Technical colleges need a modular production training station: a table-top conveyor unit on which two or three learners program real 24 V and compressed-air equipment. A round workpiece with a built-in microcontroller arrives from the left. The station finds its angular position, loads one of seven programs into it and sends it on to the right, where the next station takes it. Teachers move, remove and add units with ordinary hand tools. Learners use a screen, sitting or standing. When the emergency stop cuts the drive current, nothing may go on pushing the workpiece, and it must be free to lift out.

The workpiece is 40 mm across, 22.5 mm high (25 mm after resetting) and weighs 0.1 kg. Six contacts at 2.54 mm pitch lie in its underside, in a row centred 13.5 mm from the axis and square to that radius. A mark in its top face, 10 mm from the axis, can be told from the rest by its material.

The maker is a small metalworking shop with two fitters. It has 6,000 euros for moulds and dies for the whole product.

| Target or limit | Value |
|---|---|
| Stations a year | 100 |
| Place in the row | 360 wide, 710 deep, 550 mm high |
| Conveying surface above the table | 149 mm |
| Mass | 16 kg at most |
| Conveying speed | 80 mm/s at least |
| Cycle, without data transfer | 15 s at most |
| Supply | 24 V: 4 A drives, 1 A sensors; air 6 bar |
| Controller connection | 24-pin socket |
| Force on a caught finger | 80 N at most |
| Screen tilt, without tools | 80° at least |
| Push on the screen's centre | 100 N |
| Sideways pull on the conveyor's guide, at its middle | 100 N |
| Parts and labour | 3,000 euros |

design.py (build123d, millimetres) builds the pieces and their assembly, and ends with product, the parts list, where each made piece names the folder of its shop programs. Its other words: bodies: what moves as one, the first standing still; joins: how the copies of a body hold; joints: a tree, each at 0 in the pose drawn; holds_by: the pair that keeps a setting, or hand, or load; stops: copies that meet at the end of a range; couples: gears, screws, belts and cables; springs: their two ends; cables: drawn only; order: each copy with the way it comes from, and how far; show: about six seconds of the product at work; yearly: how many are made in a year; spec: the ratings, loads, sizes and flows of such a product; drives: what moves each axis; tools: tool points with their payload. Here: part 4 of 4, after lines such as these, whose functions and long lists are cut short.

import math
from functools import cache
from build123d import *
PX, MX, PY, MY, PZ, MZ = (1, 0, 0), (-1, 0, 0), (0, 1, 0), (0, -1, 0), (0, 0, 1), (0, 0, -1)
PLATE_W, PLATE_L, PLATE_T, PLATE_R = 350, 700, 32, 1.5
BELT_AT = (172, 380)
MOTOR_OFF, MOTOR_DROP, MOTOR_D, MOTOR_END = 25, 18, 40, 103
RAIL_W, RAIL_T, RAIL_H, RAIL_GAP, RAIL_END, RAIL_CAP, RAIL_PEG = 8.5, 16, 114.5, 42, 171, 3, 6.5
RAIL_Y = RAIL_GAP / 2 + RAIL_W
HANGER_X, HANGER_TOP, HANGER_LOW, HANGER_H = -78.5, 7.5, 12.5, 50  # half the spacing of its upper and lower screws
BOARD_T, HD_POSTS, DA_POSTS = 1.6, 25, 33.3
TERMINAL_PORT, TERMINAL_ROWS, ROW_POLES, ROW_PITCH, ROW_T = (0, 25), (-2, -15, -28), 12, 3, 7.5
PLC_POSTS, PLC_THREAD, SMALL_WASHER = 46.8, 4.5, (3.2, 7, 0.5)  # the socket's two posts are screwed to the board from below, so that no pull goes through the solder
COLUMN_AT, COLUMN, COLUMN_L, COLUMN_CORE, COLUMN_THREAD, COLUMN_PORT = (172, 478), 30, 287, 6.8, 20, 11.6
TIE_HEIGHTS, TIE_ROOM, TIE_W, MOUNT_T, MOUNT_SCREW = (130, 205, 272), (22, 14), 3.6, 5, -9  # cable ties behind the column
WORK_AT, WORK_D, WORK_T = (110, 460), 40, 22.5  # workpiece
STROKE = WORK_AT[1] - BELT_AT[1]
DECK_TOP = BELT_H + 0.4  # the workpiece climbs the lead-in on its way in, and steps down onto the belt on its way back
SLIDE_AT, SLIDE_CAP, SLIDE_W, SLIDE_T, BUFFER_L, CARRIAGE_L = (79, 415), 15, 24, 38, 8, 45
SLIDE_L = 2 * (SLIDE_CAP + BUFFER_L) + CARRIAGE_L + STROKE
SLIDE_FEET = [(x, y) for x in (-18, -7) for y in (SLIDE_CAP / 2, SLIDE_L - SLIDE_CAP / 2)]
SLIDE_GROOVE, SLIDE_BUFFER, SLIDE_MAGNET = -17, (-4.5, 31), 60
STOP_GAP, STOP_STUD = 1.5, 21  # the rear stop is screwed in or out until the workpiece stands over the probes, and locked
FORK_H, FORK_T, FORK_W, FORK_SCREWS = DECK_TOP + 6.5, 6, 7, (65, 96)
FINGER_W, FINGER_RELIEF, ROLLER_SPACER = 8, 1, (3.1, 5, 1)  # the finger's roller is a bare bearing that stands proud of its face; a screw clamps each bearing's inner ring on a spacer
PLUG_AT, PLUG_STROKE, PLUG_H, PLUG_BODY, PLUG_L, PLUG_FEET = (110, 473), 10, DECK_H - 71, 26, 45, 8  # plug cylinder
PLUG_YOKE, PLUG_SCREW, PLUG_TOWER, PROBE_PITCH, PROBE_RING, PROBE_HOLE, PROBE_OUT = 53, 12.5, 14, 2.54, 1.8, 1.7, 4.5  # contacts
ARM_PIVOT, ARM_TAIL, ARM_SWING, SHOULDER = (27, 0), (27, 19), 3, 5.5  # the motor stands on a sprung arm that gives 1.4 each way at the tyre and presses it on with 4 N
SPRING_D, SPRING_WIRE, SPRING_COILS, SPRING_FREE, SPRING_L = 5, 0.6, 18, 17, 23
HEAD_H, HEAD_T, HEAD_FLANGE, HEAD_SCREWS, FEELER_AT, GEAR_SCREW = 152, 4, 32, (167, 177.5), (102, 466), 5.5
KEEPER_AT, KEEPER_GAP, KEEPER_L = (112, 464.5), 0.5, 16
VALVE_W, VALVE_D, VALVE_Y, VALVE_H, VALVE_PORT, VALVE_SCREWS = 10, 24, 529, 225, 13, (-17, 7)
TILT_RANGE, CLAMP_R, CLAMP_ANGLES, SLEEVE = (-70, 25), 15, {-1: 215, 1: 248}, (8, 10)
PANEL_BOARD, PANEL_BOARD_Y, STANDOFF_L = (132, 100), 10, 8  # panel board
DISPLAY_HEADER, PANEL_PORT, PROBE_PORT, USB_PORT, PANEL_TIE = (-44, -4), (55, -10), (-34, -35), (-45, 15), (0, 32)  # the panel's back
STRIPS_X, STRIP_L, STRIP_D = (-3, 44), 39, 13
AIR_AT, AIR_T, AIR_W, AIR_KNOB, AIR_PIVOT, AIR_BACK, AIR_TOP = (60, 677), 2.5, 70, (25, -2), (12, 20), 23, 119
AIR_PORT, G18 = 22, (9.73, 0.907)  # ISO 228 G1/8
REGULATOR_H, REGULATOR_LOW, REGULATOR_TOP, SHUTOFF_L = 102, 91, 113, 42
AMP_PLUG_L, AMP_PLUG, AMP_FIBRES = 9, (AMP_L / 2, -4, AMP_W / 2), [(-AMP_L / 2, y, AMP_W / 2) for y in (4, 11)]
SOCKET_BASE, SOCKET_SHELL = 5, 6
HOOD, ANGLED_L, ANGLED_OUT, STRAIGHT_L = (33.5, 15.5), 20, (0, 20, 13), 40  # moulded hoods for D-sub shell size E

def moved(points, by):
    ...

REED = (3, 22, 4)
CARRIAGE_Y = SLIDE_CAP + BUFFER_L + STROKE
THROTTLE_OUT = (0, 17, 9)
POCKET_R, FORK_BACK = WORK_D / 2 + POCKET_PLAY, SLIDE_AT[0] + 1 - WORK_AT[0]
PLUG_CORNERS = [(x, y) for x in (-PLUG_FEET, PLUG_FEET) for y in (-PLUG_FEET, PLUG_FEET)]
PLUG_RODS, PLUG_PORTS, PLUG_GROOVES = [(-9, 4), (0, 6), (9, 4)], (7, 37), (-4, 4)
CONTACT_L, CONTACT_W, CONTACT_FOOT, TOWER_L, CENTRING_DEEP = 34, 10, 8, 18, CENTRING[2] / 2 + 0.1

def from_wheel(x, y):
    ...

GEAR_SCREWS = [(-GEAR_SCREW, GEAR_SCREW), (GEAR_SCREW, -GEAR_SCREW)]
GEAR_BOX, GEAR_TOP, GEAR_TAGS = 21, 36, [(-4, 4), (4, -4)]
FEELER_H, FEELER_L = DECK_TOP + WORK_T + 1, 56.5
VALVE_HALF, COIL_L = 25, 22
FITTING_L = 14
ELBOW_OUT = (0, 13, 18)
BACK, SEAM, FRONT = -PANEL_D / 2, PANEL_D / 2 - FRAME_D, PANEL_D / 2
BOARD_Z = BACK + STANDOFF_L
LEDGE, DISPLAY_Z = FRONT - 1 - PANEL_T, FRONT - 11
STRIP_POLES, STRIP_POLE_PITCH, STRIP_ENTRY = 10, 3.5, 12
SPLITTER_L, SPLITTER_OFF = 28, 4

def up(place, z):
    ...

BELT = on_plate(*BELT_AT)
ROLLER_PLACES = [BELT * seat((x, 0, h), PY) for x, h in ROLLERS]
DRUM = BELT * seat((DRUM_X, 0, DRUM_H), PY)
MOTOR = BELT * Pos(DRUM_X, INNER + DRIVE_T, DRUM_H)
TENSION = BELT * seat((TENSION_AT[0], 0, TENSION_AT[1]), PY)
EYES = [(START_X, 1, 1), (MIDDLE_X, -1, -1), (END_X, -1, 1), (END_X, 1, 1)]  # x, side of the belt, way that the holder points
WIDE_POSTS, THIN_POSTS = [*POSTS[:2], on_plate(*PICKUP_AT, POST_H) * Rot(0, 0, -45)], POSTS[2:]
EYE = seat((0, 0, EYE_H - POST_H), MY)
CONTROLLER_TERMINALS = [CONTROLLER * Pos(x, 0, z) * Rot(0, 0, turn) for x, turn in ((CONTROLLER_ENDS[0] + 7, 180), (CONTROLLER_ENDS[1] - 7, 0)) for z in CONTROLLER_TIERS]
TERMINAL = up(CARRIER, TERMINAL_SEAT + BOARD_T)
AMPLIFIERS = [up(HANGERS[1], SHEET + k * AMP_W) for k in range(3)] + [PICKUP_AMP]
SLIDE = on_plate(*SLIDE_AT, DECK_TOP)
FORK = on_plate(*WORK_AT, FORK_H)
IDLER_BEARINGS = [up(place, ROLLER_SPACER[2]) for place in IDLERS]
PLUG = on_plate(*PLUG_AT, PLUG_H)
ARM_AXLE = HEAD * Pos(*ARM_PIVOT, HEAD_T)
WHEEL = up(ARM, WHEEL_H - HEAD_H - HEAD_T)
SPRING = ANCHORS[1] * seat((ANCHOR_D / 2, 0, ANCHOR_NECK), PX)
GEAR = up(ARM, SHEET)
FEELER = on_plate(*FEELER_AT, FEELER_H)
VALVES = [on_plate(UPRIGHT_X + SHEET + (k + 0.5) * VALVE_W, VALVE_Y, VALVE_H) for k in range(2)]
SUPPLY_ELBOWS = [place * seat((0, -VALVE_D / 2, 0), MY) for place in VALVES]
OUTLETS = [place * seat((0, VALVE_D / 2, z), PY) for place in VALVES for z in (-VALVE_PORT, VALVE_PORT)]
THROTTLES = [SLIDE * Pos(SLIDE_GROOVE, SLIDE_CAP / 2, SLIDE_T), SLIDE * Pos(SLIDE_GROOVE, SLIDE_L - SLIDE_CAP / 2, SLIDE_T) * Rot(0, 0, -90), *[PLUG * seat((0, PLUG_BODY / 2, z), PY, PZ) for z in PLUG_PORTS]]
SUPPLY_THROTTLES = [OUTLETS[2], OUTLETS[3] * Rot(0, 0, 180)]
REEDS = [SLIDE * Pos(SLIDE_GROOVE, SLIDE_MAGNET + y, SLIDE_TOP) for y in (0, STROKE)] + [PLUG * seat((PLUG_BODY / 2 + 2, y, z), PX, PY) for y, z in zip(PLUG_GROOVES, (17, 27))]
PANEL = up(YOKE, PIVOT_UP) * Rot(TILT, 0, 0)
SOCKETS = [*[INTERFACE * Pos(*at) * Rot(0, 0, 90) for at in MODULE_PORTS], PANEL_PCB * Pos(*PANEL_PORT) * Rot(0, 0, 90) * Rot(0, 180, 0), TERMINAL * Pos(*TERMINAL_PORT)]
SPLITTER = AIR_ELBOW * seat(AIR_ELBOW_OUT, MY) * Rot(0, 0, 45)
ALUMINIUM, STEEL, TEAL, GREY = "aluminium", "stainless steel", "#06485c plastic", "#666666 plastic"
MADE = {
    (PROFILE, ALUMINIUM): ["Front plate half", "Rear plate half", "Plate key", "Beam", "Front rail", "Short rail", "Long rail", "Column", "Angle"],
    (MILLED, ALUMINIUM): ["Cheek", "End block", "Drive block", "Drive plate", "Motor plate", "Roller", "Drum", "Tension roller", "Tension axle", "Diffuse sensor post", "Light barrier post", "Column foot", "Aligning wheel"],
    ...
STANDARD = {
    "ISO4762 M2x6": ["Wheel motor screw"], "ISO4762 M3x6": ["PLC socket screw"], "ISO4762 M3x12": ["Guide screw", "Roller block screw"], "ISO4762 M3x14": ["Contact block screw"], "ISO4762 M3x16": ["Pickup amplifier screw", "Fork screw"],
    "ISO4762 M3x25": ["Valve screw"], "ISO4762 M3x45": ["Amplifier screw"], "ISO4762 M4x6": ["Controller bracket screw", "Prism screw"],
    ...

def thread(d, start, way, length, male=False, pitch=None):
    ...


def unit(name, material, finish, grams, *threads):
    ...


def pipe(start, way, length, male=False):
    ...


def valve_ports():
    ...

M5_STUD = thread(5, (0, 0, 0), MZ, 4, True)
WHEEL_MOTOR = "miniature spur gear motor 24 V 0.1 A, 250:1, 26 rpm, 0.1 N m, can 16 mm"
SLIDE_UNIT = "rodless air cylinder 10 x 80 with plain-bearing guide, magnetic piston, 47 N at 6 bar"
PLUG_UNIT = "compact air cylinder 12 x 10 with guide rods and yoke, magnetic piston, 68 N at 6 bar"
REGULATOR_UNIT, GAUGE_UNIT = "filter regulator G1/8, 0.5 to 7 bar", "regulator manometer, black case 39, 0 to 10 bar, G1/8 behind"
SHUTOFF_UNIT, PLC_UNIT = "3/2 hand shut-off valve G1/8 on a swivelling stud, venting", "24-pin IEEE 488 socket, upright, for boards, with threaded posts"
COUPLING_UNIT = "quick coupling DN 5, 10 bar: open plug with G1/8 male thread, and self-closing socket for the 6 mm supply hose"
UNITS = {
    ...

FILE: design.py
    "PLC socket": unit(PLC_UNIT, "zinc", "zinc steel", 14, *[thread(3, (x, 0, 0), PZ, PLC_THREAD) for x in (-PLC_POSTS / 2, PLC_POSTS / 2)]), "PLC socket insert": unit(PLC_UNIT, "PBT", "#1212b4 plastic", 4),
    "Slide cylinder": unit(SLIDE_UNIT, "aluminium", ALUMINIUM, 190, *[thread(4, (x, y, 0), PZ, 10) for x, y in SLIDE_FEET], *[thread(5, (SLIDE_GROOVE, y, SLIDE_T), MZ, 5) for y in (SLIDE_CAP / 2, SLIDE_L - SLIDE_CAP / 2)],
                           *[thread(4, (SLIDE_BUFFER[0], y, SLIDE_BUFFER[1]), PY, SLIDE_CAP) for y in (0, SLIDE_L - SLIDE_CAP)]),
    "Slide carriage": unit(SLIDE_UNIT, "aluminium", ALUMINIUM, 42, *[thread(3, (1, WORK_AT[1] + y - SLIDE_AT[1], FORK_H + FORK_T / 2 - DECK_TOP), MX, 8) for y in FORK_SCREWS]),
    "Buffer": unit("stop buffer 9 x 8 with M4 stud", "steel and polyurethane", "#3c3c3c plastic", 2, thread(4, (0, 0, 0), MZ, 8, True)),
    "Slide stop": unit("adjustable stop screw M4 x 21 with buffer 9", "steel and polyurethane", "#3c3c3c plastic", 3, thread(4, (0, 0, 0), MZ, STOP_STUD, True)),
    "Reed switch": unit("reed switch 24 V for cylinder grooves, with clamp", "PA6", "#b8b8b8 plastic", 2),
    "Throttle valve": unit("one-way exhaust throttle M5, banjo, 4 mm tube", "zinc", "zinc steel", 8, M5_STUD),
    "Supply throttle": unit("one-way supply throttle (meter-in) M5, banjo, 4 mm tube", "zinc", "zinc steel", 8, M5_STUD),
    "Plug cylinder": unit(PLUG_UNIT, "aluminium", ALUMINIUM, 72, *[thread(4, (x, y, 0), PZ, 9) for x, y in PLUG_CORNERS], *[thread(5, (0, PLUG_BODY / 2, z), MY, 5) for z in PLUG_PORTS]),
    "Plug yoke": unit(PLUG_UNIT, "steel and aluminium", ALUMINIUM, 22, *[thread(3, (x, 0, PLUG_YOKE - CENTRING_DEEP), MZ, 7 - CENTRING_DEEP) for x in (-PLUG_SCREW, PLUG_SCREW)]),
    "Spring probe": unit("plug-in spring contact probe 1.36 x 12, stroke 3, 1.5 N, 3 A, gold-plated", "brass", "gold", 0.1),
    "Probe receptacle": unit("probe receptacle 1.68 x 11.5 with collar, press ring and crimp end, gold-plated", "brass", "gold", 0.1),
    "Wheel motor": unit(WHEEL_MOTOR, "steel", "zinc steel", 34, *[thread(2, (x, y, 0), PZ, 5) for x, y in GEAR_SCREWS]), "Wheel motor shaft": unit(WHEEL_MOTOR, "steel", "steel", 2),
    "Orientation sensor": unit("capacitive proximity sensor M8 x 1, 24 V 10 mA, PNP", "stainless steel", STEEL, 12, thread(8, (0, 0, 4), PZ, 32, True, 1), thread(8, (0, 0, FEELER_L), PZ, 6, True, 1)),
    "Sensor ring nut": unit("ring nut M8 x 1, plastic", "PA6", TEAL, 0.2, thread(8, (0, 0, 0), PZ, 2, False, 1)),
    "Sensor plug": unit("M8 sensor plug, straight, 3 poles, moulded on", "TPU", TEAL, 4, thread(8, (0, 0, 0), PZ, 6, False, 1)),
    "Plug valve": unit("solenoid valve 5/2, M5, 10 mm wide, 24 V 1 W, spring return", "aluminium", "#a8a8a8 paint", 45, *valve_ports()),
    "Slide valve": unit("solenoid valve 5/3, M5, 10 mm wide, 24 V 1 W, two coils, spring-centred, vented in the middle position", "aluminium", "#a8a8a8 paint", 55, *valve_ports()),
    "Silencer": unit("sintered silencer M5", "bronze", "brass", 2, M5_STUD),
    "Supply elbow": unit("long push-in elbow M5, 4 mm tube, swivelling, 10 bar", "PBT and brass", "#10a8d8 plastic", 4, M5_STUD),
    "Valve fitting": unit("push-in fitting M5, 4 mm tube, straight, 10 bar", "brass", "nickel", 3, M5_STUD),
    "Strip header": unit("pin header for I/O plug, 3 x 10 poles, pitch 3.5", "PBT", "black plastic", 5),
    "Terminal strip": unit("I/O terminal plug, 3 x 10 poles, pitch 3.5, 2 A", "PBT", TEAL, 14),
    "Touch display": unit("4.3 inch touch display unit, serial, 5 V 0.25 A", "glass and FR4", "#e4edf4 plastic", 105),
    "Regulator": unit(REGULATOR_UNIT, "zinc and PC", "#b4b4b4 paint", 130, pipe((0, -12, REGULATOR_H), PY, 11), *[pipe((x, 0, REGULATOR_LOW), PZ, 8) for x in (-AIR_PORT, AIR_PORT)], thread(22, (0, 0, AIR_TOP - AIR_T), PZ, AIR_T + 5, True, 1)),
    "Regulator knob": unit(REGULATOR_UNIT, "POM", "#08a8ec plastic", 6),
    "Regulator nut": unit("panel nut M22 x 1, plastic", "POM", "#06587c plastic", 2, thread(22, (0, 0, 0), PZ, 4.5, False, 1)),
    "Gauge stem": unit(GAUGE_UNIT, "brass", "brass", 23, pipe((0, 0, 0), MZ, 8, True)), "Gauge case": unit(GAUGE_UNIT, "mild steel S235", "black paint", 47),
    "Gauge dial": unit(GAUGE_UNIT, "aluminium", "#62a6c4 paint", 1.5), "Gauge pointer": unit(GAUGE_UNIT, "aluminium", "black paint", 0.15),
    "Shut-off valve": unit(SHUTOFF_UNIT, "PBT and brass", TEAL, 28, pipe((0, 0, 0), PZ, 7, True), pipe((0, 0, -SHUTOFF_L), PZ, 7)), "Shut-off handle": unit(SHUTOFF_UNIT, "POM", "#0898dc plastic", 3),
    "Air elbow": unit("swivelling L-connector, G1/8 to 6 mm tube, 10 bar", "PBT and brass", TEAL, 12, pipe((0, 0, 0), PZ, 6, True)),
    "Air splitter": unit("push-in Y connector, 6 mm stem to two 4 mm tubes", "PBT", "#0a3478 plastic", 4),
    "Air coupling": unit(COUPLING_UNIT, "brass", "nickel", 11, pipe((0, 0, 0), PZ, 7, True)), "Hose socket": unit(COUPLING_UNIT, "brass", "nickel", 32),
}
PIECES = {name: {"folder": name.lower().replace(" ", "_"), "material": material, "finish": finish} for (material, finish), names in MADE.items() for name in names}
PIECES |= {name: {"bought": size, **({"finish": "zinc steel"} if size.startswith(("ISO", "TAPPING")) else {})} for size, names in STANDARD.items() for name in names} | UNITS
PIECES["Head bracket"]["threads"] = [thread(8, (*from_wheel(*FEELER_AT), 0), PZ, HEAD_T, pitch=1), thread(5, (*from_wheel(*KEEPER_AT), 0), PZ, HEAD_T), thread(4, (*ARM_PIVOT, 0), PZ, HEAD_T)]


def n(piece, *numbers):
    """The copies of a piece with these numbers; one number is a count."""
    return [f"{piece}-{k}" for k in (range(1, numbers[0] + 1) if len(numbers) == 1 else numbers)]


def joined(how, firsts, seconds):
    firsts, seconds = ([v] if isinstance(v, str) else v for v in (firsts, seconds))
    return [[a, seconds[k % len(seconds)], how] for k, a in enumerate(firsts)]


def put(copies, way=None, travel=30, **more):
    return {"put": [copies] if isinstance(copies, str) else copies, **({"from": [round(v, 4) for v in way], "travel": travel} if way else {}), **more}


def each(copies, way, travel):
    return [put(copy, way, travel) for copy in copies]


def group(name, *steps):
    return {"group": name, "steps": list(steps)}


def point(place, at=(0, 0, 0)):
    return [round(v, 2) for v in (place * Pos(*at)).position]


def heading(place, way=PZ):
    return [round(v, 4) for v in (place * Pos(*way)).position - place.position]


def bearing(k, kind="Bearing"):
    return [f"{kind} {ring} ring-{k}" for ring in ("inner", "outer")]


def roller_group(k):
    """A roller with its two bearings pressed on."""
    return group(f"roller {k}", put(f"Roller-{k}"), put(bearing(2 * k - 1), MY), put(bearing(2 * k), PY))


JOINS = [
    *joined("press", n("Edge cap", 4), ["Front plate half-1"] * 2 + ["Rear plate half-1"] * 2), *joined("snap", "Cable ring-1", "Front plate half-1"), *joined("tie", n("Clip strap", 2), n("Clip base", 2)),
    *joined("press", n("Bearing inner ring", 11), n("Roller", 1, 1, 2, 2, 3, 3, 4, 4, 5, 5) + ["Drum-1"]), *joined("press", n("Tension bearing outer ring", 2), "Tension roller-1"),
    *joined("press", "Idler bearing outer ring-1", "Backing roller-1"),
    *joined("press", n("Cheek dowel", 4), n("End block", 1, 1, 2, 2)), *joined("press", n("Drive dowel", 2), "Drive block-1"), *joined("press", n("Plug dowel", 2), "Deck-1"),
    *joined("press", n("Spring anchor", 2), ["Wheel arm-1", "Head bracket-1"]), *joined("tie", n("Cable tie", 4), n("Tie mount", 4)),
    *joined("press", n("Rail cap", 6), [f"{rail} rail-1" for rail in ("Front", "Front", "Short", "Short", "Long", "Long")]),
    *joined("clamp", n("Sensor holder", 4), n("Diffuse sensor post", 2) + n("Light barrier post", 2)),
    *joined("snap", "Motor controller-1", "Controller bracket-1"), *joined("snap", "Interface carrier-1", "Top-hat rail-1"),
    *joined("solder", ["Signal terminals-1", "Plus terminals-1", "Minus terminals-1", "Module socket-4"], "Terminal board-1"),
    *joined("solder", [*n("Module socket", 2), "Analogue socket-1", "PLC socket-1"], "Interface board-1"), *joined("solder", [*n("Strip header", 2), "Module socket-3", "Probe socket-1", "USB socket-1"], "Panel board-1"),
    *joined("press", [*n("Module plug", 3), "Conveyor plug-1", "Probe plug-1"], [*n("Module socket", 4), "Probe socket-1"]), *joined("press", n("Terminal strip", 2), n("Strip header", 2)),  # plugged by hand, the D-subs locked by jack screws
    *joined("press", "Column dowel-1", "Column foot-1"), *joined("press", "Column cap-1", "Column-1"), *joined("clamp", n("Reed switch", 4), ["Slide cylinder-1"] * 2 + ["Plug cylinder-1"] * 2),
    *joined("press", n("Probe receptacle", 6), "Contact block-1"), *joined("press", n("Spring probe", 6), n("Probe receptacle", 6)),
    *joined("press", [*n("Pivot nut", 2), *n("Clamp nut", 2), *n("Standoff", 4), "Tie clinch nut-1"], "Panel housing-1"),
    *joined("press", n("Frame insert", 4), "Front frame-1"),  # melted in
    *joined("glue", "Fascia-1", "Front frame-1"), *joined("press", n("Air bracket nut", 2), ["Air unit base-1", "Air unit bracket-1"]),
    *joined("press", "Air splitter-1", "Air elbow-1"),  # held by the fitting's collet
    *joined("snap", "Hose socket-1", "Air coupling-1"),
    *joined("press", "Regulator knob-1", "Regulator-1"), *joined("press", "Gauge pointer-1", "Gauge dial-1"), *joined("press", "Gauge dial-1", "Gauge case-1"),
]

FACE, REAR, TOP = heading(PANEL), heading(PANEL, MZ), heading(PANEL, PY)
# The screws of both motors, of the fork and of the two idlers, and the set screws of drum and wheel, go in with threadlocker
# Slot nuts are slid in from the profiles' ends; they also drop in from the front and turn
CONVEYOR_STEPS = [
    put("Beam-1"),
    put(n("Beam nut", 5, 6)[1:], PX, 100), put("Beam nut-5", MX, 190), put("Hanger nut-5", MX, 140), *each(n("Hanger nut", 2, 1, 3, 4), MX, 70), put(n("Beam nut", 2), MX), put(n("Beam nut", 3, 4), PX),
    group("drive block", put("Drive block-1"), put(n("Drive dowel", 2), MY, 45)), put("@drive block", MZ), put(n("Drive block screw", 2), MZ),
    put("Motor plate-1", PY), put(n("Drive plate screw", 3, 4), PY),
    group("drive", put(["Belt motor-1", "Belt motor shaft-1"]), group("drum", put("Drum-1"), put(bearing(11), MY)), put("@drum", MY), put("Drum set screw-1", PX)),
    put("@drive", PY, 50), put(n("Motor screw", 3), MY, 45), roller_group(5), put("@roller 5", MY, 45),
]
for end, (near, far, way) in enumerate(((1, 2, MY), (3, 4, PY)), 1):
    back = [-v for v in way]
    CONVEYOR_STEPS += [
        roller_group(near), roller_group(far),
        group(f"end unit {end}", put(f"End block-{end}"), put(n("Cheek dowel", 2 * end - 1, 2 * end), way, 40), put(f"Cheek-{near}", way), put(f"@roller {near}", back, 45), put(f"@roller {far}", back, 45), put(f"Cheek-{far}", back),
              put(f"Leg-{end}", way), put(n("Cheek screw", 4 * end - 3, 4 * end - 2), way), put(f"Side plate-{end}", back), put(n("Cheek screw", 4 * end - 1, 4 * end), back)),
        put(f"@end unit {end}", MX if end == 1 else PX, 40), put(f"Side plate screw-{near}", way), put(f"Side plate screw-{far}", back)]
CONVEYOR_STEPS += [
    put("Belt-1", in_place="threaded"),  # the endless belt is laid on slack from the front, round the leg's foot, while the drive is open; the tension roller tightens it last
    put("Drive plate-1", MY), put("Drive plate screw-1", MY),
    group("tensioner", put("Tension roller-1"), put(bearing(1, "Tension bearing"), MY), put("Tension axle-1", PY, 35), put(bearing(2, "Tension bearing"), PY)), put("@tensioner", MZ, 40),
    *[put(f"{piece}-{k}", way) for k, way in ((1, MY), (2, PY)) for piece in ("Tension washer", "Tension screw")],
    put("Controller bracket-1", MY), put(["Drive plate screw-2", "Controller bracket screw-1"], MY),
    put("Hanger-1", MY), put(n("Hanger screw", 2), MY), put("Hanger-2", PY), put(n("Hanger screw", 3, 4), PY), *each(n("Fibre amplifier", 3), PY, 30), put(n("Amplifier screw", 2), PY, 50), put(n("Amplifier plug", 3), MX, 10),
    put("Terminal carrier-1", MY), put(n("Carrier screw", 2), MY),
    group("terminal board", put("Terminal board-1"), put(["Signal terminals-1", "Plus terminals-1", "Minus terminals-1", "Module socket-4"], MY)), put("@terminal board", MY), put(n("Board screw", 2), MY),
    put(n("Rail bracket", 2), MY), put(n("Bracket screw", 2), MY), put(n("Rail bracket", 3, 4, 5), PY), put([*n("Bracket screw", 3, 4), "Beam bracket screw-1"], PY),
    group("front rail", put("Front rail-1"), put("Rail nut-7", MX, 160), put("Rail nut-1", MX), put("Rail nut-8", PX, 50), put("Rail nut-2", PX), put("Rail cap-1", MX), put("Rail cap-2", PX)),
    group("short rail", put("Short rail-1"), put("Rail nut-6", PX, 50), put("Rail nut-3", MX), put("Rail cap-3", MX), put("Rail cap-4", PX)),
    group("long rail", put("Long rail-1"), put("Rail nut-4", MX, 40), put("Rail nut-9", PX, 50), put("Rail nut-5", PX), put("Rail cap-5", MX), put("Rail cap-6", PX)),
    *each(["@front rail", "@short rail", "@long rail"], PZ, 30), put(n("Rail screw", 2), MY), put(n("Rail screw", 3, 4), PY),
    group("stop", put("Stop bridge-1"), put("Stop prism-1", MZ), put(n("Prism screw", 2), PZ)), put("@stop", PZ), put("Stop screw-1", PY),
]
EYE_PARTS = [("Diffuse sensor post", "Diffuse fibre head", "Diffuse head nut", k + 1, place) for k, place in enumerate(WIDE_POSTS)] + [("Light barrier post", "Light barrier head", "Barrier head nut", k + 1, place) for k, place in enumerate(THIN_POSTS)]
EYE_GROUPS = [group(f"{post} {k}", put(f"{post}-{k}"), put(f"{head}-{k}", heading(place, PY)), put(f"{nut}-{2 * k - 1}", heading(place, PY)), put(f"{nut}-{2 * k}", heading(place, MY))) for post, head, nut, k, place in EYE_PARTS]
for k, (eye, (_, side, _)) in enumerate(zip(EYE_GROUPS[:2] + EYE_GROUPS[3:], EYES), 1):
    CONVEYOR_STEPS += [put(f"Sensor holder-{k}", (0, side, 0)), eye, put("@" + eye["group"], PZ), put(f"Holder screw-{k}", (0, side, 0))]
CONVEYOR_STEPS += [put(["Motor controller-1", *n("Controller terminal", 4)], PZ, 80)]

MODULE_STEPS = [
    put("Column foot-1"), put("Column dowel-1", PZ), put("Column-1", PZ), put("Column screw-1", MZ), *each(n("Column nut", 2, 1, 5, 6, 7, 8, 4, 3), PZ, 230), *each(n("Tie mount nut", 3), PZ, 200), put("Column cap-1", PZ),
    put(n("Tie mount", 3), PY), put(n("Tie mount screw", 3), PY),
    put(n("Angle", 2), MX), put(n("Angle screw", 4), MX),
    group("plug", put(["Plug cylinder-1", "Plug yoke-1"]), put(n("Reed switch", 3, 4), PX), put(n("Throttle valve", 3, 4), PY),
          group("contacts", put("Contact block-1"), put(n("Probe receptacle", 6), PZ), put(n("Spring probe", 6), PZ)),
          put(n("Centring sleeve", 2), PZ), put("@contacts", PZ), put(n("Contact block screw", 2), PZ), put("Plug bracket-1", MZ), put(n("Plug cylinder screw", 4), MZ)),
    group("slide", put(["Slide cylinder-1", "Slide carriage-1"]), put("Buffer-1", path=[[0, 10, 0], [30, 0, 0]]), put("Slide stop-1", path=[[0, -23, 0], [30, 0, 0]], aside={"Slide carriage-1": [0, -40, 0]}),
          put("Slide stop nut-1", PY), put(n("Reed switch", 2), PZ), put(n("Throttle valve", 2), PZ), put("Fork-1", PX), put(n("Fork screw", 2), PX),
          put("Idler spacer-2", PZ), put(bearing(2, "Idler bearing"), PZ), put("Idler screw-2", PZ)),
    group("backing roller", put("Backing roller-1"), put(bearing(1, "Idler bearing"), MZ)),
    group("backing", put("Roller block-1"), put("Idler spacer-1", PZ), put("@backing roller", PZ), put("Idler screw-1", PZ)),
    group("deck", put("Deck-1"), put(n("Plug dowel", 2), MZ), put("@backing", MZ), put(n("Roller block screw", 2), MZ), put("Guide-1", PZ), put(n("Guide screw", 2), MZ), put("@slide", PZ, 50), put(n("Slide screw", 4), MZ),
          put("@plug", MZ), put(n("Plug bracket screw", 2), MZ)),
    put("@deck", path=[[0, 0, 1], [-120, 0, 0]]), put(n("Deck screw", 2), PZ), put("Guide-2", PZ), put(n("Guide screw", 3, 4), MZ), EYE_GROUPS[2], put("@" + EYE_GROUPS[2]["group"], PZ), put("Post set screw-1", PX),
    group("wheel", put("Aligning wheel-1"), put("Tyre-1", MZ)),
    group("wheel arm", put("Wheel arm-1"), put("Spring anchor-1", PZ), put(["Wheel motor-1", "Wheel motor shaft-1"], PZ), put(n("Wheel motor screw", 2), MZ)),
    group("head", put("Head bracket-1"), put("Spring anchor-2", PZ), put("@wheel arm", PZ), put("Arm screw-1", PZ), put("Wheel spring-1", PZ),
          put("@wheel", MZ), put("Wheel set screw-1", heading(WHEEL, PX)), put("Keeper screw-1", PZ), put("Keeper nut-1", MZ)),
    put("@head", path=[[-2, 0, 0], [0, 0, 60]]), put(n("Head screw", 2), MX, 20), put("Valve bracket-1", PZ, 20), put(n("Head screw", 3, 4), MX),
    put("Orientation sensor-1", PZ, 30), put("Sensor ring nut-1", PZ, 50), put("Sensor plug-1", PZ),
    group("plug valve", put("Plug valve-1"), put([*n("Silencer", 2), "Supply elbow-1"], MY), put(n("Valve fitting", 2), PY)), put("@plug valve", PZ, 60),
    group("slide valve", put("Slide valve-1"), put([*n("Silencer", 3, 4), "Supply elbow-2"], MY), put(n("Supply throttle", 2), PY)), put("@slide valve", PX, 20), put(n("Valve screw", 2), PX),
    put("Fibre amplifier-4", MX), put(n("Pickup amplifier screw", 2), MX), put("Amplifier plug-4", MY, 10),
    put("Yoke-1", PZ), put(["Yoke knob-1", "Yoke screw-1"], PZ),
    group("panel board", put("Panel board-1"), put(n("Strip header", 2), FACE), put(["Module socket-3", "Probe socket-1", "USB socket-1"], REAR)),
    group("panel front", put("Front frame-1"), put(n("Frame insert", 4), REAR), put("Touch display-1", REAR, 50), put(n("Display screw", 4), REAR), put("Fascia-1", FACE)),
    group("panel", put("Panel housing-1"), put(["Pivot nut-1", "Clamp nut-1"], PX), put(["Pivot nut-2", "Clamp nut-2"], MX), put(n("Standoff", 4), REAR), put("Tie clinch nut-1", FACE), put("Tie mount-4", REAR), put("Tie mount screw-4", REAR),
          put("@panel board", FACE, 50), put(n("Panel board screw", 4), FACE), put(n("Terminal strip", 2), TOP), put("@panel front", FACE, 50), put(n("Housing screw", 4), REAR)),
    put("@panel", PZ, 100), put(n("Friction pad", 2), PZ, 60),
    *[put(f"{piece}-{k}", way) for k, way in ((1, MX), (2, PX)) for piece in ("Pivot sleeve", "Pivot screw", "Tilt knob")],
]
AIR_STEPS = [
    put(["Regulator-1", "Regulator knob-1"]), put(["Air coupling-1", "Hose socket-1"], MZ),
    group("air bracket", put("Air unit bracket-1"), put("Air bracket nut-2", MX, 10)), put("@air bracket", path=[[0, 0, 35], [0, 60, 0]]), put("Regulator nut-1", PZ, 40), put(["Gauge stem-1", "Gauge case-1", "Gauge dial-1", "Gauge pointer-1"], MY),
    group("shut-off", put(["Shut-off valve-1", "Shut-off handle-1"]), put("Air elbow-1", MZ), put("Air splitter-1", MY)), put("@shut-off", path=[[0, 0, -8], [0, -60, 0]]),
]
ORDER = [
    group("plate", put("Front plate half-1"), put("Plate key-1", MX, PLATE_W), put("Rear plate half-1", PX, PLATE_W), put(n("Plate key screw", 6), MZ)), put("@plate"),
    *each(n("Edge cap", 1, 3), PX, 30), *each(n("Edge cap", 2, 4), MX, 30), put("Cable ring-1", PZ),
    put(n("Plate nut", 1, 3, 7), MX, 100), put(n("Plate nut", 2, 4, 5, 6), PX, 210), put("Air unit nut-2", MX, 100), put("Air unit nut-1", MX, 50),
    group("conveyor", *CONVEYOR_STEPS), put("@conveyor", PZ, 150), put("Leg knob-1", path=[[0, 0, 12], [-70, 0, 0]]), put("Leg knob-2", path=[[0, 0, 12], [80, 0, 0]]),
    group("module", *MODULE_STEPS), put("@module", path=[[0, 0, 1], [0, 100, 0], [0, 0, 150]]), put(["Foot knob-1", "Foot screw-1"], PZ, 25),
    group("air base", put("Air unit base-1"), put("Air bracket nut-1", MX, 10)), put("@air base", PZ), put(n("Air base knob", 2), PZ), group("air unit", *AIR_STEPS), put("@air unit", PZ, 40), put("Air bracket knob-1", path=[[22, 0, 0], [0, -50, 0]]), put("Air bracket knob-2", PX),
    put("Interface base-1", PZ), put("Interface base screw-1", PZ), put("Top-hat rail-1", PZ), put(n("Top-hat rail screw", 2), PZ), put("Interface carrier-1", PZ),
    group("interface board", put("Interface board-1"), put([*n("Module socket", 2), "Analogue socket-1"], PZ), put(["PLC socket-1", "PLC socket insert-1"], PZ), put(n("PLC socket washer", 2), MZ), put(n("PLC socket screw", 2), MZ)),
    put("@interface board", PZ), put(n("Board screw", 3, 4), PZ),
    put(n("Module plug", 2), PZ), put("Conveyor plug-1", MY), put(["Module plug-3", "Probe plug-1"], REAR, 12), put(n("Cable tie", 4), in_place="tied"),
    put(n("Clip base", 2), PZ), put(n("Clip screw", 2), PZ), put(n("Clip strap", 2), in_place="tied"),
]


def plate_point(place, at=(0, 0, 0)):
    x, y, z = point(place, at)
    return x, y, z - PLATE_T

def run(body, d, *corners):
    """Points along corners (x, y, height over the plate), each corner rounded to four diameters where there is room."""
    corners = [Vector(x, y, PLATE_T + h) for x, y, h in corners]
    legs = [b - a for a, b in zip(corners, corners[1:])]
    ways = [leg.normalized() for leg in legs]
    need = [0, *[4 * d * math.tan(math.radians(a.get_angle(b)) / 2) for a, b in zip(ways, ways[1:])], 0]
    room = [min(1, leg.length / (a + b + 1)) for leg, a, b in zip(legs, need, need[1:])]
    points = [(corners[0], ways[0])]
    for k in range(1, len(legs)):
        reach = need[k] * min(room[k - 1], room[k])
        points += [(corners[k] - ways[k - 1] * reach, ways[k - 1]), (corners[k] + ways[k] * reach, ways[k])]
    return [[body, [round(v, 2) for v in at], [round(v, 4) for v in way]] for at, way in [*points, (corners[-1], ways[-1])]]


def cable(d, colour, *corners, before=(), after=()):
    return {"d": d, "finish": f"{colour} rubber", "through": [*before, *(run("frame", d, *corners) if corners else []), *after]}


def in_panel(d, *corners):
    return run("panel", d, *[plate_point(PANEL, at) for at in corners])


def lead(place, *corners):
    return [plate_point(place, at) for at in corners]


def in_tie(lane):
    """A lead's place in the cable ties, across and out from the face that they stand on: ten thin leads in three rows, then the sensor's, the probes' and the module's cable."""
    return THICK_LANES[lane] if lane in THICK_LANES else (-7.5 + LANE_PITCH * (lane % 4), MOUNT_T + 1.6 + LANE_PITCH * (lane // 4))


def up_column(lane, h):
    """Joins the loom at that height, rises through the ties behind the column, and leaves the last one backward, clear of the yoke."""
    x, y = (a + b for a, b in zip(in_tie(lane), (COLUMN_AT[0], COLUMN_AT[1] + COLUMN / 2)))
    return (x, y, h), (x, y, TIE_HEIGHTS[-1] + 14), (x - 14, y + LOOP_OUT, TIE_HEIGHTS[-1] + 34), (x - 22, y + LOOP_OUT + 3, TIE_HEIGHTS[-1] + 52)


def to_strip(pole, lane, d, colour, *corners, joins, before=()):
    """Runs in the loom to the panel's tie, and on to a pole of the terminal strips. Its cores fan out to the pole's three rows"""
    x = STRIPS_X[pole // STRIP_POLES] + (pole % STRIP_POLES - (STRIP_POLES - 1) / 2) * STRIP_POLE_PITCH
    y, (across, out) = PANEL_BOARD_Y + PANEL_BOARD[1] / 2 + STRIP_ENTRY, in_tie(lane)
    u, z, turn = PANEL_TIE[0] + across, BACK - out, 14 - out
    return cable(d, colour, *corners, *up_column(lane, joins), before=before,
                 after=in_panel(d, (u, turn, z - 30), (u, turn, z), (u, PANEL_TIE[1] + 10, z), (x, y - 14, z - 4), (x, y, z - 4), (x, y, BOARD_Z + BOARD_T)))


def row_ends(pole):
    return [(ROW_ENDS[pole], *plate_point(TERMINAL, (0, row - 0.5, ROW_T))[1:]) for row in TERMINAL_ROWS]


def to_rows(pole, *corners):
    """A sensor's cable that ends on the signal row, with its supply cores on the two rows below."""
    ends = row_ends(pole)
    x, y = ends[0][0], ends[0][1] - 11
    return [cable(2.5, LEAD, *corners, (x, y, 4), (x, y, ends[0][2]), ends[0]), *[cable(1, colour, (x, y, end[2] - 6), (x, y, end[2]), end) for end, colour in zip(ends[1:], ("brown", "blue"))]]


def controller_feed():
    """Four cores of 0.5 mm2 in one sheath: rail A, its return, and the two outputs."""
    (x, y, h), far = plate_point(CONTROLLER_TERMINALS[0], (30, 0, 1.4)), (ROW_ENDS[-1] + 14, 316, 4)
    ends = [row_ends(ROW_POLES - 2)[0], *row_ends(ROW_POLES - 1)]
    cores = []
    for k, (colour, end) in enumerate(zip(("white", "black", "brown", "blue"), ends)):
        pole, lane = 5 * k - 7.5, far[1] + 1.7 * (k - 1.5)
        cores += [cable(1.6, colour, *lead(CONTROLLER_TERMINALS[0], (7.5, pole, 1.4), (15, pole, 1.4), (24, pole / 5, 1.4), (30, pole / 5, 1.4))),
                  cable(1.6, colour, far, (end[0], lane, far[2]), (end[0], lane, end[2]), end)]
    return [cable(5.5, LEAD, (x, y, h), (x - 22, y, h), (x - 36, far[1], far[2]), far), *cores]


def fibres(place, amplifier, entries, *corners):
    """Leave the head straight for 30; a diffuse head has two, a light barrier's head one."""
    out = []
    for entry in entries:
        shift = (2 * entry - 1) * (len(entries) - 1)
        end = plate_point(AMPLIFIERS[amplifier], AMP_FIBRES[entry])
        way = [(x - shift, y, h + shift) for x, y, h in (*lead(place * EYE, (0, 0, -9), (0, 0, -42)), *corners)]
        out.append(cable(2, "black", *way, plate_point(AMPLIFIERS[amplifier], (AMP_FIBRES[entry][0] - 17 + 3 * entry, *AMP_FIBRES[entry][1:])), end))
    return out


def coil(valve, side, out):
    return lead(VALVES[valve], (0, 0, side * (VALVE_HALF + COIL_L)), (0, 0, side * (VALVE_HALF + COIL_L + out)))


def reed(k, side):
    return lead(REEDS[k], (0, side * REED[1] / 2, 1.3), (0, side * (REED[1] / 2 + 10), 1.3))


def plug_tube(port, throttle, *corners):
    return cable(4, TUBE, *lead(OUTLETS[port], (0, 0, FITTING_L), (0, 0, FITTING_L + 17 + 6 * port)), *corners, *lead(THROTTLES[throttle], THROTTLE_OUT))


def slide_tube(port, throttle, *corners):
    return cable(4, TUBE, *lead(SUPPLY_THROTTLES[port], THROTTLE_OUT, (0, THROTTLE_OUT[1] + 25, THROTTLE_OUT[2])), *corners, *lead(THROTTLES[throttle], THROTTLE_OUT))


LEAD, TUBE, MODULE_CABLE = "#c9c9c9", "#b9c4cc", 7
LANE_PITCH, LOOP_OUT, THICK_LANES = 2.7, 42, {"sensor": (-3, 16), "probes": (2.5, 16), "module": (6.3, 10)}
ROW_ENDS = [BELT_AT[0] + HANGER_X + (k - (ROW_POLES - 1) / 2) * ROW_PITCH for k in range(ROW_POLES)]
AMP_ENDS = [lead(place, (AMP_PLUG[0] + AMP_PLUG_L + 1, *AMP_PLUG[1:]), (AMP_PLUG[0] + AMP_PLUG_L + 13, *AMP_PLUG[1:])) for place in AMPLIFIERS]
MOTOR_OUT = [lead(CONTROLLER_TERMINALS[2], (7.5, y, 1.4), (x, y, 1.4)) for x, y in ((17, 7.5), (19.5, 2.5))]
MOTOR_TAGS = [lead(MOTOR, *[(MOTOR_END + x, MOTOR_OFF + 6 * side, 13 * side - MOTOR_DROP) for x in (20.5 + 1.25 * side, 12)]) for side in (-1, 1)]
DISPLAY_AT = (DISPLAY_HEADER[0], DISPLAY_HEADER[1] + PANEL_BOARD_Y)
PLUG_ENDS = [lead(up(place, SOCKET_BASE), ANGLED_OUT, (0, ANGLED_OUT[1] + 25, ANGLED_OUT[2])) for place in SOCKETS[:3]]
PORT_AT, PROBES_AT = moved((PANEL_PORT, PROBE_PORT), (0, PANEL_BOARD_Y))
PLUG_Z = BOARD_Z - SOCKET_BASE - ANGLED_OUT[2]
# Supply: the PLC, in its own cabinet, feeds the 24-pin socket. Rail A, 24 V 4 A, feeds the outputs, and the cabinet's emergency stop cuts it; rail B, 24 V 1 A, feeds the sensors.
#   Both rails are fused in the cabinet. The terminal board's switch lets rail A feed rail B through a self-resetting fuse (holds 0.5 A, trips at 1 A) and a 3 A diode; rail B, which draws 0.3 A, can never feed the drives.
#   The two 15-core module cables have 0.34 mm2 cores for the rails and 5 A contacts; the boards carry rail A on 2.2 mm tracks.
#   Rail 5 V 0.5 A: the panel board's regulator, from rail B through a 0.5 A fuse, for its processor and the display.
#   Workpiece, 5 V 0.1 A: a current-limiting switch on that rail, which is on only while the plug is up, and reports a short to the processor.
# Belt motor, 1.5 A, limited to 3 A: the motor controller (rail A), by a red and a black wire of 0.75 mm2; the controller takes rail A and outputs 0 and 1 from the terminal board by a cable of 4 x 0.5 mm2.
# Start, middle and end sensors: fibres to amplifiers 1 to 3 (rail B, 25 mA each), 3-core cables to inputs 0 to 2 of the terminal board, 15-core cable to the interface's socket 2.
# Panel board: 15-core cable to the interface's socket 1. Its MOSFETs (rail A through a 1 A fuse) switch the three valve coils (42 mA each) by 2-core cables and the wheel motor (0.1 A) by a black and a red wire, all from the right strip.
#   Each 24 V input is a filtered transistor stage to IEC 61131-2, type 1: off up to 5 V, on from 15 V (it switches at 7), 2.1 mA at 15 V.
#   Its inputs take the four reed switches, the pickup amplifier and the orientation sensor (rail B) from the left strip, and the six probes by a 6-core cable with a 9-pin plug. The seven programs are loaded through its USB socket, whose data lines pass a TVS array.
# Air, 6 bar: the supply hose's self-closing socket, the station's open plug, filter regulator, hand shut-off valve, splitter, and 4 mm tubes to the two valves and from them to each cylinder's two exhaust throttles.
#   A supply throttle in each outlet of the slide valve meters the air in as well: a stroke that starts with both chambers vented stays under 0.3 m/s.
#   Without current the slide valve centres and vents both sides of its cylinder, so that the fork stops and can be pushed away. The plug valve's coil raises the plug; its spring lowers it, 7.5 under the deck.
# The loom is tied three times to the column and once to the panel's back; between the last two ties it hangs in a loop that is longer than any tilt needs.
# Cables, their plugs and tubes
CABLES = [
    cable(MODULE_CABLE, LEAD, *PLUG_ENDS[1], (198, 179, 10), (BELT_AT[0] + HANGER_X, 179, 10), (BELT_AT[0] + HANGER_X, 262, 10), *lead(up(SOCKETS[3], SOCKET_BASE), (0, 0, STRAIGHT_L + 30), (0, 0, STRAIGHT_L))),
    cable(MODULE_CABLE, LEAD, *PLUG_ENDS[0], (205, 171, 10), (84, 171, 10), (84, 228, 10), (22, 228, 10), (22, 500, 10), (110, 500, 10), (135, 501, 19), *up_column("module", 19)[:3], (160, 560, 322),
          after=in_panel(MODULE_CABLE, (PORT_AT[0] - ANGLED_OUT[1] - 24, PORT_AT[1], PLUG_Z - 32), (PORT_AT[0] - ANGLED_OUT[1] - 24, PORT_AT[1], PLUG_Z), (PORT_AT[0] - ANGLED_OUT[1], PORT_AT[1], PLUG_Z))),
    *[c for k, ends in enumerate(AMP_ENDS[:3]) for c in to_rows(k, *ends, (*ends[1][:2], 4), (ROW_ENDS[k], ends[1][1], 4))],
    *controller_feed(),
    *[cable(1.8, colour, *out, (*out[1][:2], 20), (out[1][0], 398, 20), *tag) for colour, out, tag in zip(("black", "red"), MOTOR_OUT, MOTOR_TAGS)],
    *fibres(WIDE_POSTS[0], 0, (0, 1), (29.5, 452, 90), (70, 440, 90), (130, 410.5, 90)),
    *fibres(WIDE_POSTS[1], 1, (0, 1), (124, 332.5, 101), (124, 334, 40), (140, 425.5, 30)),
    *fibres(THIN_POSTS[0], 2, (0,), (277, 320.5, 113), (277, 343, 113), (250, 343, 70), (250, 343, 4), (215, 380, 4), (148, 380, 4), (148, 440.5, 4), (148, 440.5, 54)),
    *fibres(THIN_POSTS[1], 2, (1,), (237, 459.5, 73), (237, 453, 4), (153, 453, 4), (153, 440.5, 61)),
    *fibres(WIDE_POSTS[2], 3, (0, 1), (152, 452, 102), (146, 452, 68), (152, 508, 58), (146, 512, 125), (146, 538, 159), (95, 538, 159), (75.5, 552, 180), (75.5, 552, 232)),
    to_strip(0, 4, 2.5, LEAD, *AMP_ENDS[3], (*AMP_ENDS[3][1][:2], 270), (84, 511, 270), (138, 511, 270), (150, 506, 252), joins=252),
    to_strip(1, "sensor", 4, "#06485c", *lead(FEELER, (0, 0, FEELER_L + 28), (0, 0, 143)), (122, 504, 284), (140, 516, 268), (146, 516, 240), joins=240),
    to_strip(3, 8, 2, LEAD, *reed(0, 1), (72, 519, 163), (150, 519, 163), joins=172),
    to_strip(4, 9, 2, LEAD, *reed(1, -1), (72, 523, 166), (152, 523, 166), joins=178),
    to_strip(5, 0, 2, LEAD, *reed(2, 1), (134, 469, 91), (134, 499.6, 91), joins=91),
    to_strip(6, 1, 2, LEAD, *reed(3, 1), (138, 477, 86), (138, 499.6, 86), joins=86),
    to_strip(10, 5, 2, LEAD, *coil(0, 1, 18), (135, 529, 290), (152, 522, 256), joins=256),
    to_strip(11, 6, 2, LEAD, *coil(1, 1, 11), (135, 533, 283), (154, 526, 250), joins=250),
    to_strip(12, 7, 2, LEAD, *coil(1, -1, 9), (154, VALVE_Y, 169), joins=184),
    *[to_strip(13 + k, 2 + k, 1.2, colour, (130, 497 - 2 * k, 214 + 3 * k), (150, 499.6, 222 + 3 * k), joins=222 + 3 * k, before=run("wheel arm", 1.2, *lead(GEAR, (*tag, GEAR_TOP + 3), (*tag, GEAR_TOP + 8))))
      for k, (tag, colour) in enumerate(zip(GEAR_TAGS, ("black", "red")))],
    cable(3, LEAD, (112, 508, 86), (114, 540, 86), (160, 530, 98), *up_column("probes", 104)[:3], (130, 552, 316), before=run("plug", 3, *lead(PLUG, (0, 1, PLUG_YOKE + 1.4), (0, 8, PLUG_YOKE + 1.4))),
          after=in_panel(3, (PROBES_AT[0] + 12, PROBES_AT[1] + ANGLED_OUT[1] + 14, PLUG_Z - 36), (PROBES_AT[0], PROBES_AT[1] + ANGLED_OUT[1] + 14, PLUG_Z), (PROBES_AT[0], PROBES_AT[1] + ANGLED_OUT[1], PLUG_Z))),
    cable(2, LEAD, after=in_panel(2, (-44, 0, DISPLAY_Z - 6), (-44, 0, 2), (*DISPLAY_AT, -10), (*DISPLAY_AT, BOARD_Z + BOARD_T))),
    *[cable(4, TUBE, *lead(SPLITTER, (side * SPLITTER_OFF, 0, SPLITTER_L), (side * SPLITTER_OFF, 0, SPLITTER_L + 25)), (x, 548, 35), (x, 546, 150), (x, 532, 225), (x, 499, h), *lead(elbow, (0, h - VALVE_H, ELBOW_OUT[2]), ELBOW_OUT))
      for side, elbow, x, h in zip((-1, 1), SUPPLY_ELBOWS, (121.5, 132), (262, 256))],
    plug_tube(0, 3, (91, 572, 120), (98, 560, 85), (112, 532, 73), (144, 532, 75), (144, 495, 75.4)), plug_tube(1, 2, (86, 584, 190), (96, 592, 110), (112, 530, 45), (144, 530, 45), (144, 495, 45.4)),
    slide_tube(0, 1, (120, 578.5, 164.4)), slide_tube(1, 0, (60, 566, 280), (56, 560, 175), (56, 490, 161), (62, 460, 164)),
]

product = {
    "name": "Modular production training station",
    "yearly": 100,
    "pieces": PIECES,
    "bodies": {
        "frame": ["Front plate half-1"],
        "drum": ["Drum-1", "Drum set screw-1", "Belt motor shaft-1", "Bearing inner ring-11"],
        **{f"roller {k}": [f"Roller-{k}", *n("Bearing inner ring", 2 * k - 1, 2 * k)] for k in range(1, 6)},
        "tension roller": ["Tension roller-1", *n("Tension bearing outer ring", 2)],
        "slide": ["Slide carriage-1", "Fork-1", *n("Fork screw", 2), "Idler spacer-2", "Idler bearing inner ring-2", "Idler screw-2"],
        "finger roller": ["Idler bearing outer ring-2"],
        "wheel arm": ["Wheel arm-1", "Spring anchor-1", "Wheel motor-1", *n("Wheel motor screw", 2)],
        "wheel": ["Aligning wheel-1", "Tyre-1", "Wheel set screw-1", "Wheel motor shaft-1"],
        "backing roller": ["Backing roller-1", "Idler bearing outer ring-1"],
        "plug": ["Plug yoke-1", "Contact block-1", *n("Contact block screw", 2), *n("Centring sleeve", 2), *n("Probe receptacle", 6), *n("Spring probe", 6)],
        "panel": ["Panel housing-1", "Panel board-1", "Front frame-1", "Fascia-1", "Touch display-1", "Module socket-3", "Module plug-3", "Probe socket-1", "Probe plug-1", "USB socket-1",
                  "Tie clinch nut-1", "Tie mount-4", "Tie mount screw-4", "Cable tie-4",
                  *[c for piece in ("Pivot nut", "Clamp nut", "Friction pad", "Pivot sleeve", "Pivot screw", "Tilt knob", "Strip header", "Terminal strip") for c in n(piece, 2)],
                  *[c for piece in ("Standoff", "Panel board screw", "Frame insert", "Housing screw", "Display screw") for c in n(piece, 4)]],
    },
    "joins": JOINS,
    "joints": [  # the air bracket's swivel, the tension roller's, the yoke's and the column's slots are settings that stay clamped, and no joints
        {"name": "belt", "type": "hinge", "on": "frame", "moves": "drum", "at": point(DRUM), "axis": PY},
        *[{"name": f"roller {k}", "type": "hinge", "on": "frame", "moves": f"roller {k}", "at": point(place), "axis": PY} for k, place in enumerate(ROLLER_PLACES, 1)],
        {"name": "tension roller", "type": "hinge", "on": "frame", "moves": "tension roller", "at": point(TENSION), "axis": PY},
        {"name": "slide", "type": "slide", "on": "frame", "moves": "slide", "at": point(SLIDE, (-12, CARRIAGE_Y + CARRIAGE_L / 2, 19)), "axis": MY, "range": [0, STROKE]},
        {"name": "wheel arm", "type": "hinge", "on": "frame", "moves": "wheel arm", "at": point(ARM_AXLE), "axis": MZ, "range": [0, 2 * ARM_SWING]},  # the workpiece pushes it back to the middle
        {"name": "align", "type": "hinge", "on": "wheel arm", "moves": "wheel", "at": point(GEAR), "axis": MZ},  # turns the workpiece into the pocket, onto the backing roller
        {"name": "backing roller", "type": "hinge", "on": "frame", "moves": "backing roller", "at": point(IDLER_BEARINGS[0]), "axis": MZ},  # both idle on the workpiece
        {"name": "finger roller", "type": "hinge", "on": "slide", "moves": "finger roller", "at": point(IDLER_BEARINGS[1]), "axis": MZ},
        {"name": "plug", "type": "slide", "on": "frame", "moves": "plug", "at": point(PLUG, (0, 0, PLUG_L)), "axis": PZ, "range": [0, PLUG_STROKE]},  # ends inside the cylinder
        {"name": "tilt", "type": "hinge", "on": "frame", "moves": "panel", "at": point(PANEL), "axis": PX, "range": list(TILT_RANGE), "holds_by": ["Tilt knob-2", "Yoke-1"]},  # both knobs clamp and stop it
    ],
    "stops": [
        {"joint": "slide", "at": 0, "between": ["Slide carriage-1", "Slide stop-1"]}, {"joint": "slide", "at": STROKE, "between": ["Slide carriage-1", "Buffer-1"]},
        *[{"joint": "wheel arm", "at": end, "between": ["Spring anchor-1", "Head bracket-1"]} for end in (0, 2 * ARM_SWING)],
        *[{"joint": "tilt", "at": end, "between": ["Tilt knob-2", "Yoke-1"]} for end in TILT_RANGE],
    ],
    "couples": [*[{"follows": f"roller {k}", "drive": "belt", "between": [f"Roller-{k}", "Drum-1"], "belt": "Belt-1", **({"crossed": True} if k > 4 else {})} for k in range(1, 6)],
                {"follows": "tension roller", "drive": "belt", "between": ["Tension roller-1", "Drum-1"], "belt": "Belt-1", "crossed": True}],
    "springs": [{"copy": "Wheel spring-1", "from": ["frame", point(SPRING)], "to": ["wheel arm", point(SPRING, (0, 0, SPRING_L))]}],
    "drives": [
        {"joint": "belt", "by": ["Belt motor-1", "Belt motor shaft-1"], "rated": 1, "peak": 2, "speed": 390},  # the peak is what the controller gives, set to 3 A
        {"joint": "slide", "by": ["Slide cylinder-1", "Slide carriage-1"], "rated": 33, "peak": 47, "speed": 120},
        {"joint": "align", "by": ["Wheel motor-1", "Wheel motor shaft-1"], "rated": 0.1, "peak": 0.2, "speed": 156},
        {"joint": "plug", "by": ["Plug cylinder-1", "Plug yoke-1"], "rated": 47, "peak": 68, "speed": 40},
    ],
    "tools": [{"on": "Fork-1", "at": point(FORK), "payload_kg": 0.1}, {"on": "Contact block-1", "at": point(PLUG, (0, 0, PLUG_YOKE + PLUG_TOWER + PROBE_OUT)), "payload_kg": 0.1}],
    "cables": CABLES,
    "order": ORDER,
    "show": [
        {"move": {"belt": 470}, "seconds": 1.2, "steady": True}, {"move": {"slide": STROKE}, "seconds": 0.7}, {"move": {"belt": 300}, "seconds": 0.5, "steady": True}, {"move": {"slide": 0}, "seconds": 0.7},
        {"move": {"wheel arm": ARM_SWING}, "seconds": 0.1}, {"move": {"align": 180, "backing roller": 250, "finger roller": 400}, "seconds": 1.2, "steady": True}, {"move": {"plug": PLUG_STROKE}, "seconds": 0.4}, {"move": {"plug": 0}, "seconds": 0.4},
        {"move": {"slide": STROKE, "wheel arm": 0}, "seconds": 0.7}, {"move": {"belt": 690}, "seconds": 1, "steady": True}, {"move": {"slide": 0}, "seconds": 0.7},
    ],
    "spec": {"size": [PLATE_L, PLATE_W, 485], "grams": 12000, "volts": 24,
             "loads": [{"on": "Fork-1", "newtons": 47, "way": MY, "at": point(FORK, (0, -POCKET_R - FINGER_RELIEF, FORK_T / 2))}, {"on": "Front frame-1", "newtons": 100, "way": REAR, "at": point(PANEL, (0, 0, FRONT))},
                       {"on": "Front rail-1", "newtons": 100, "way": MY, "at": point(BELT, (0, -RAIL_Y, RAIL_H))}]},
}
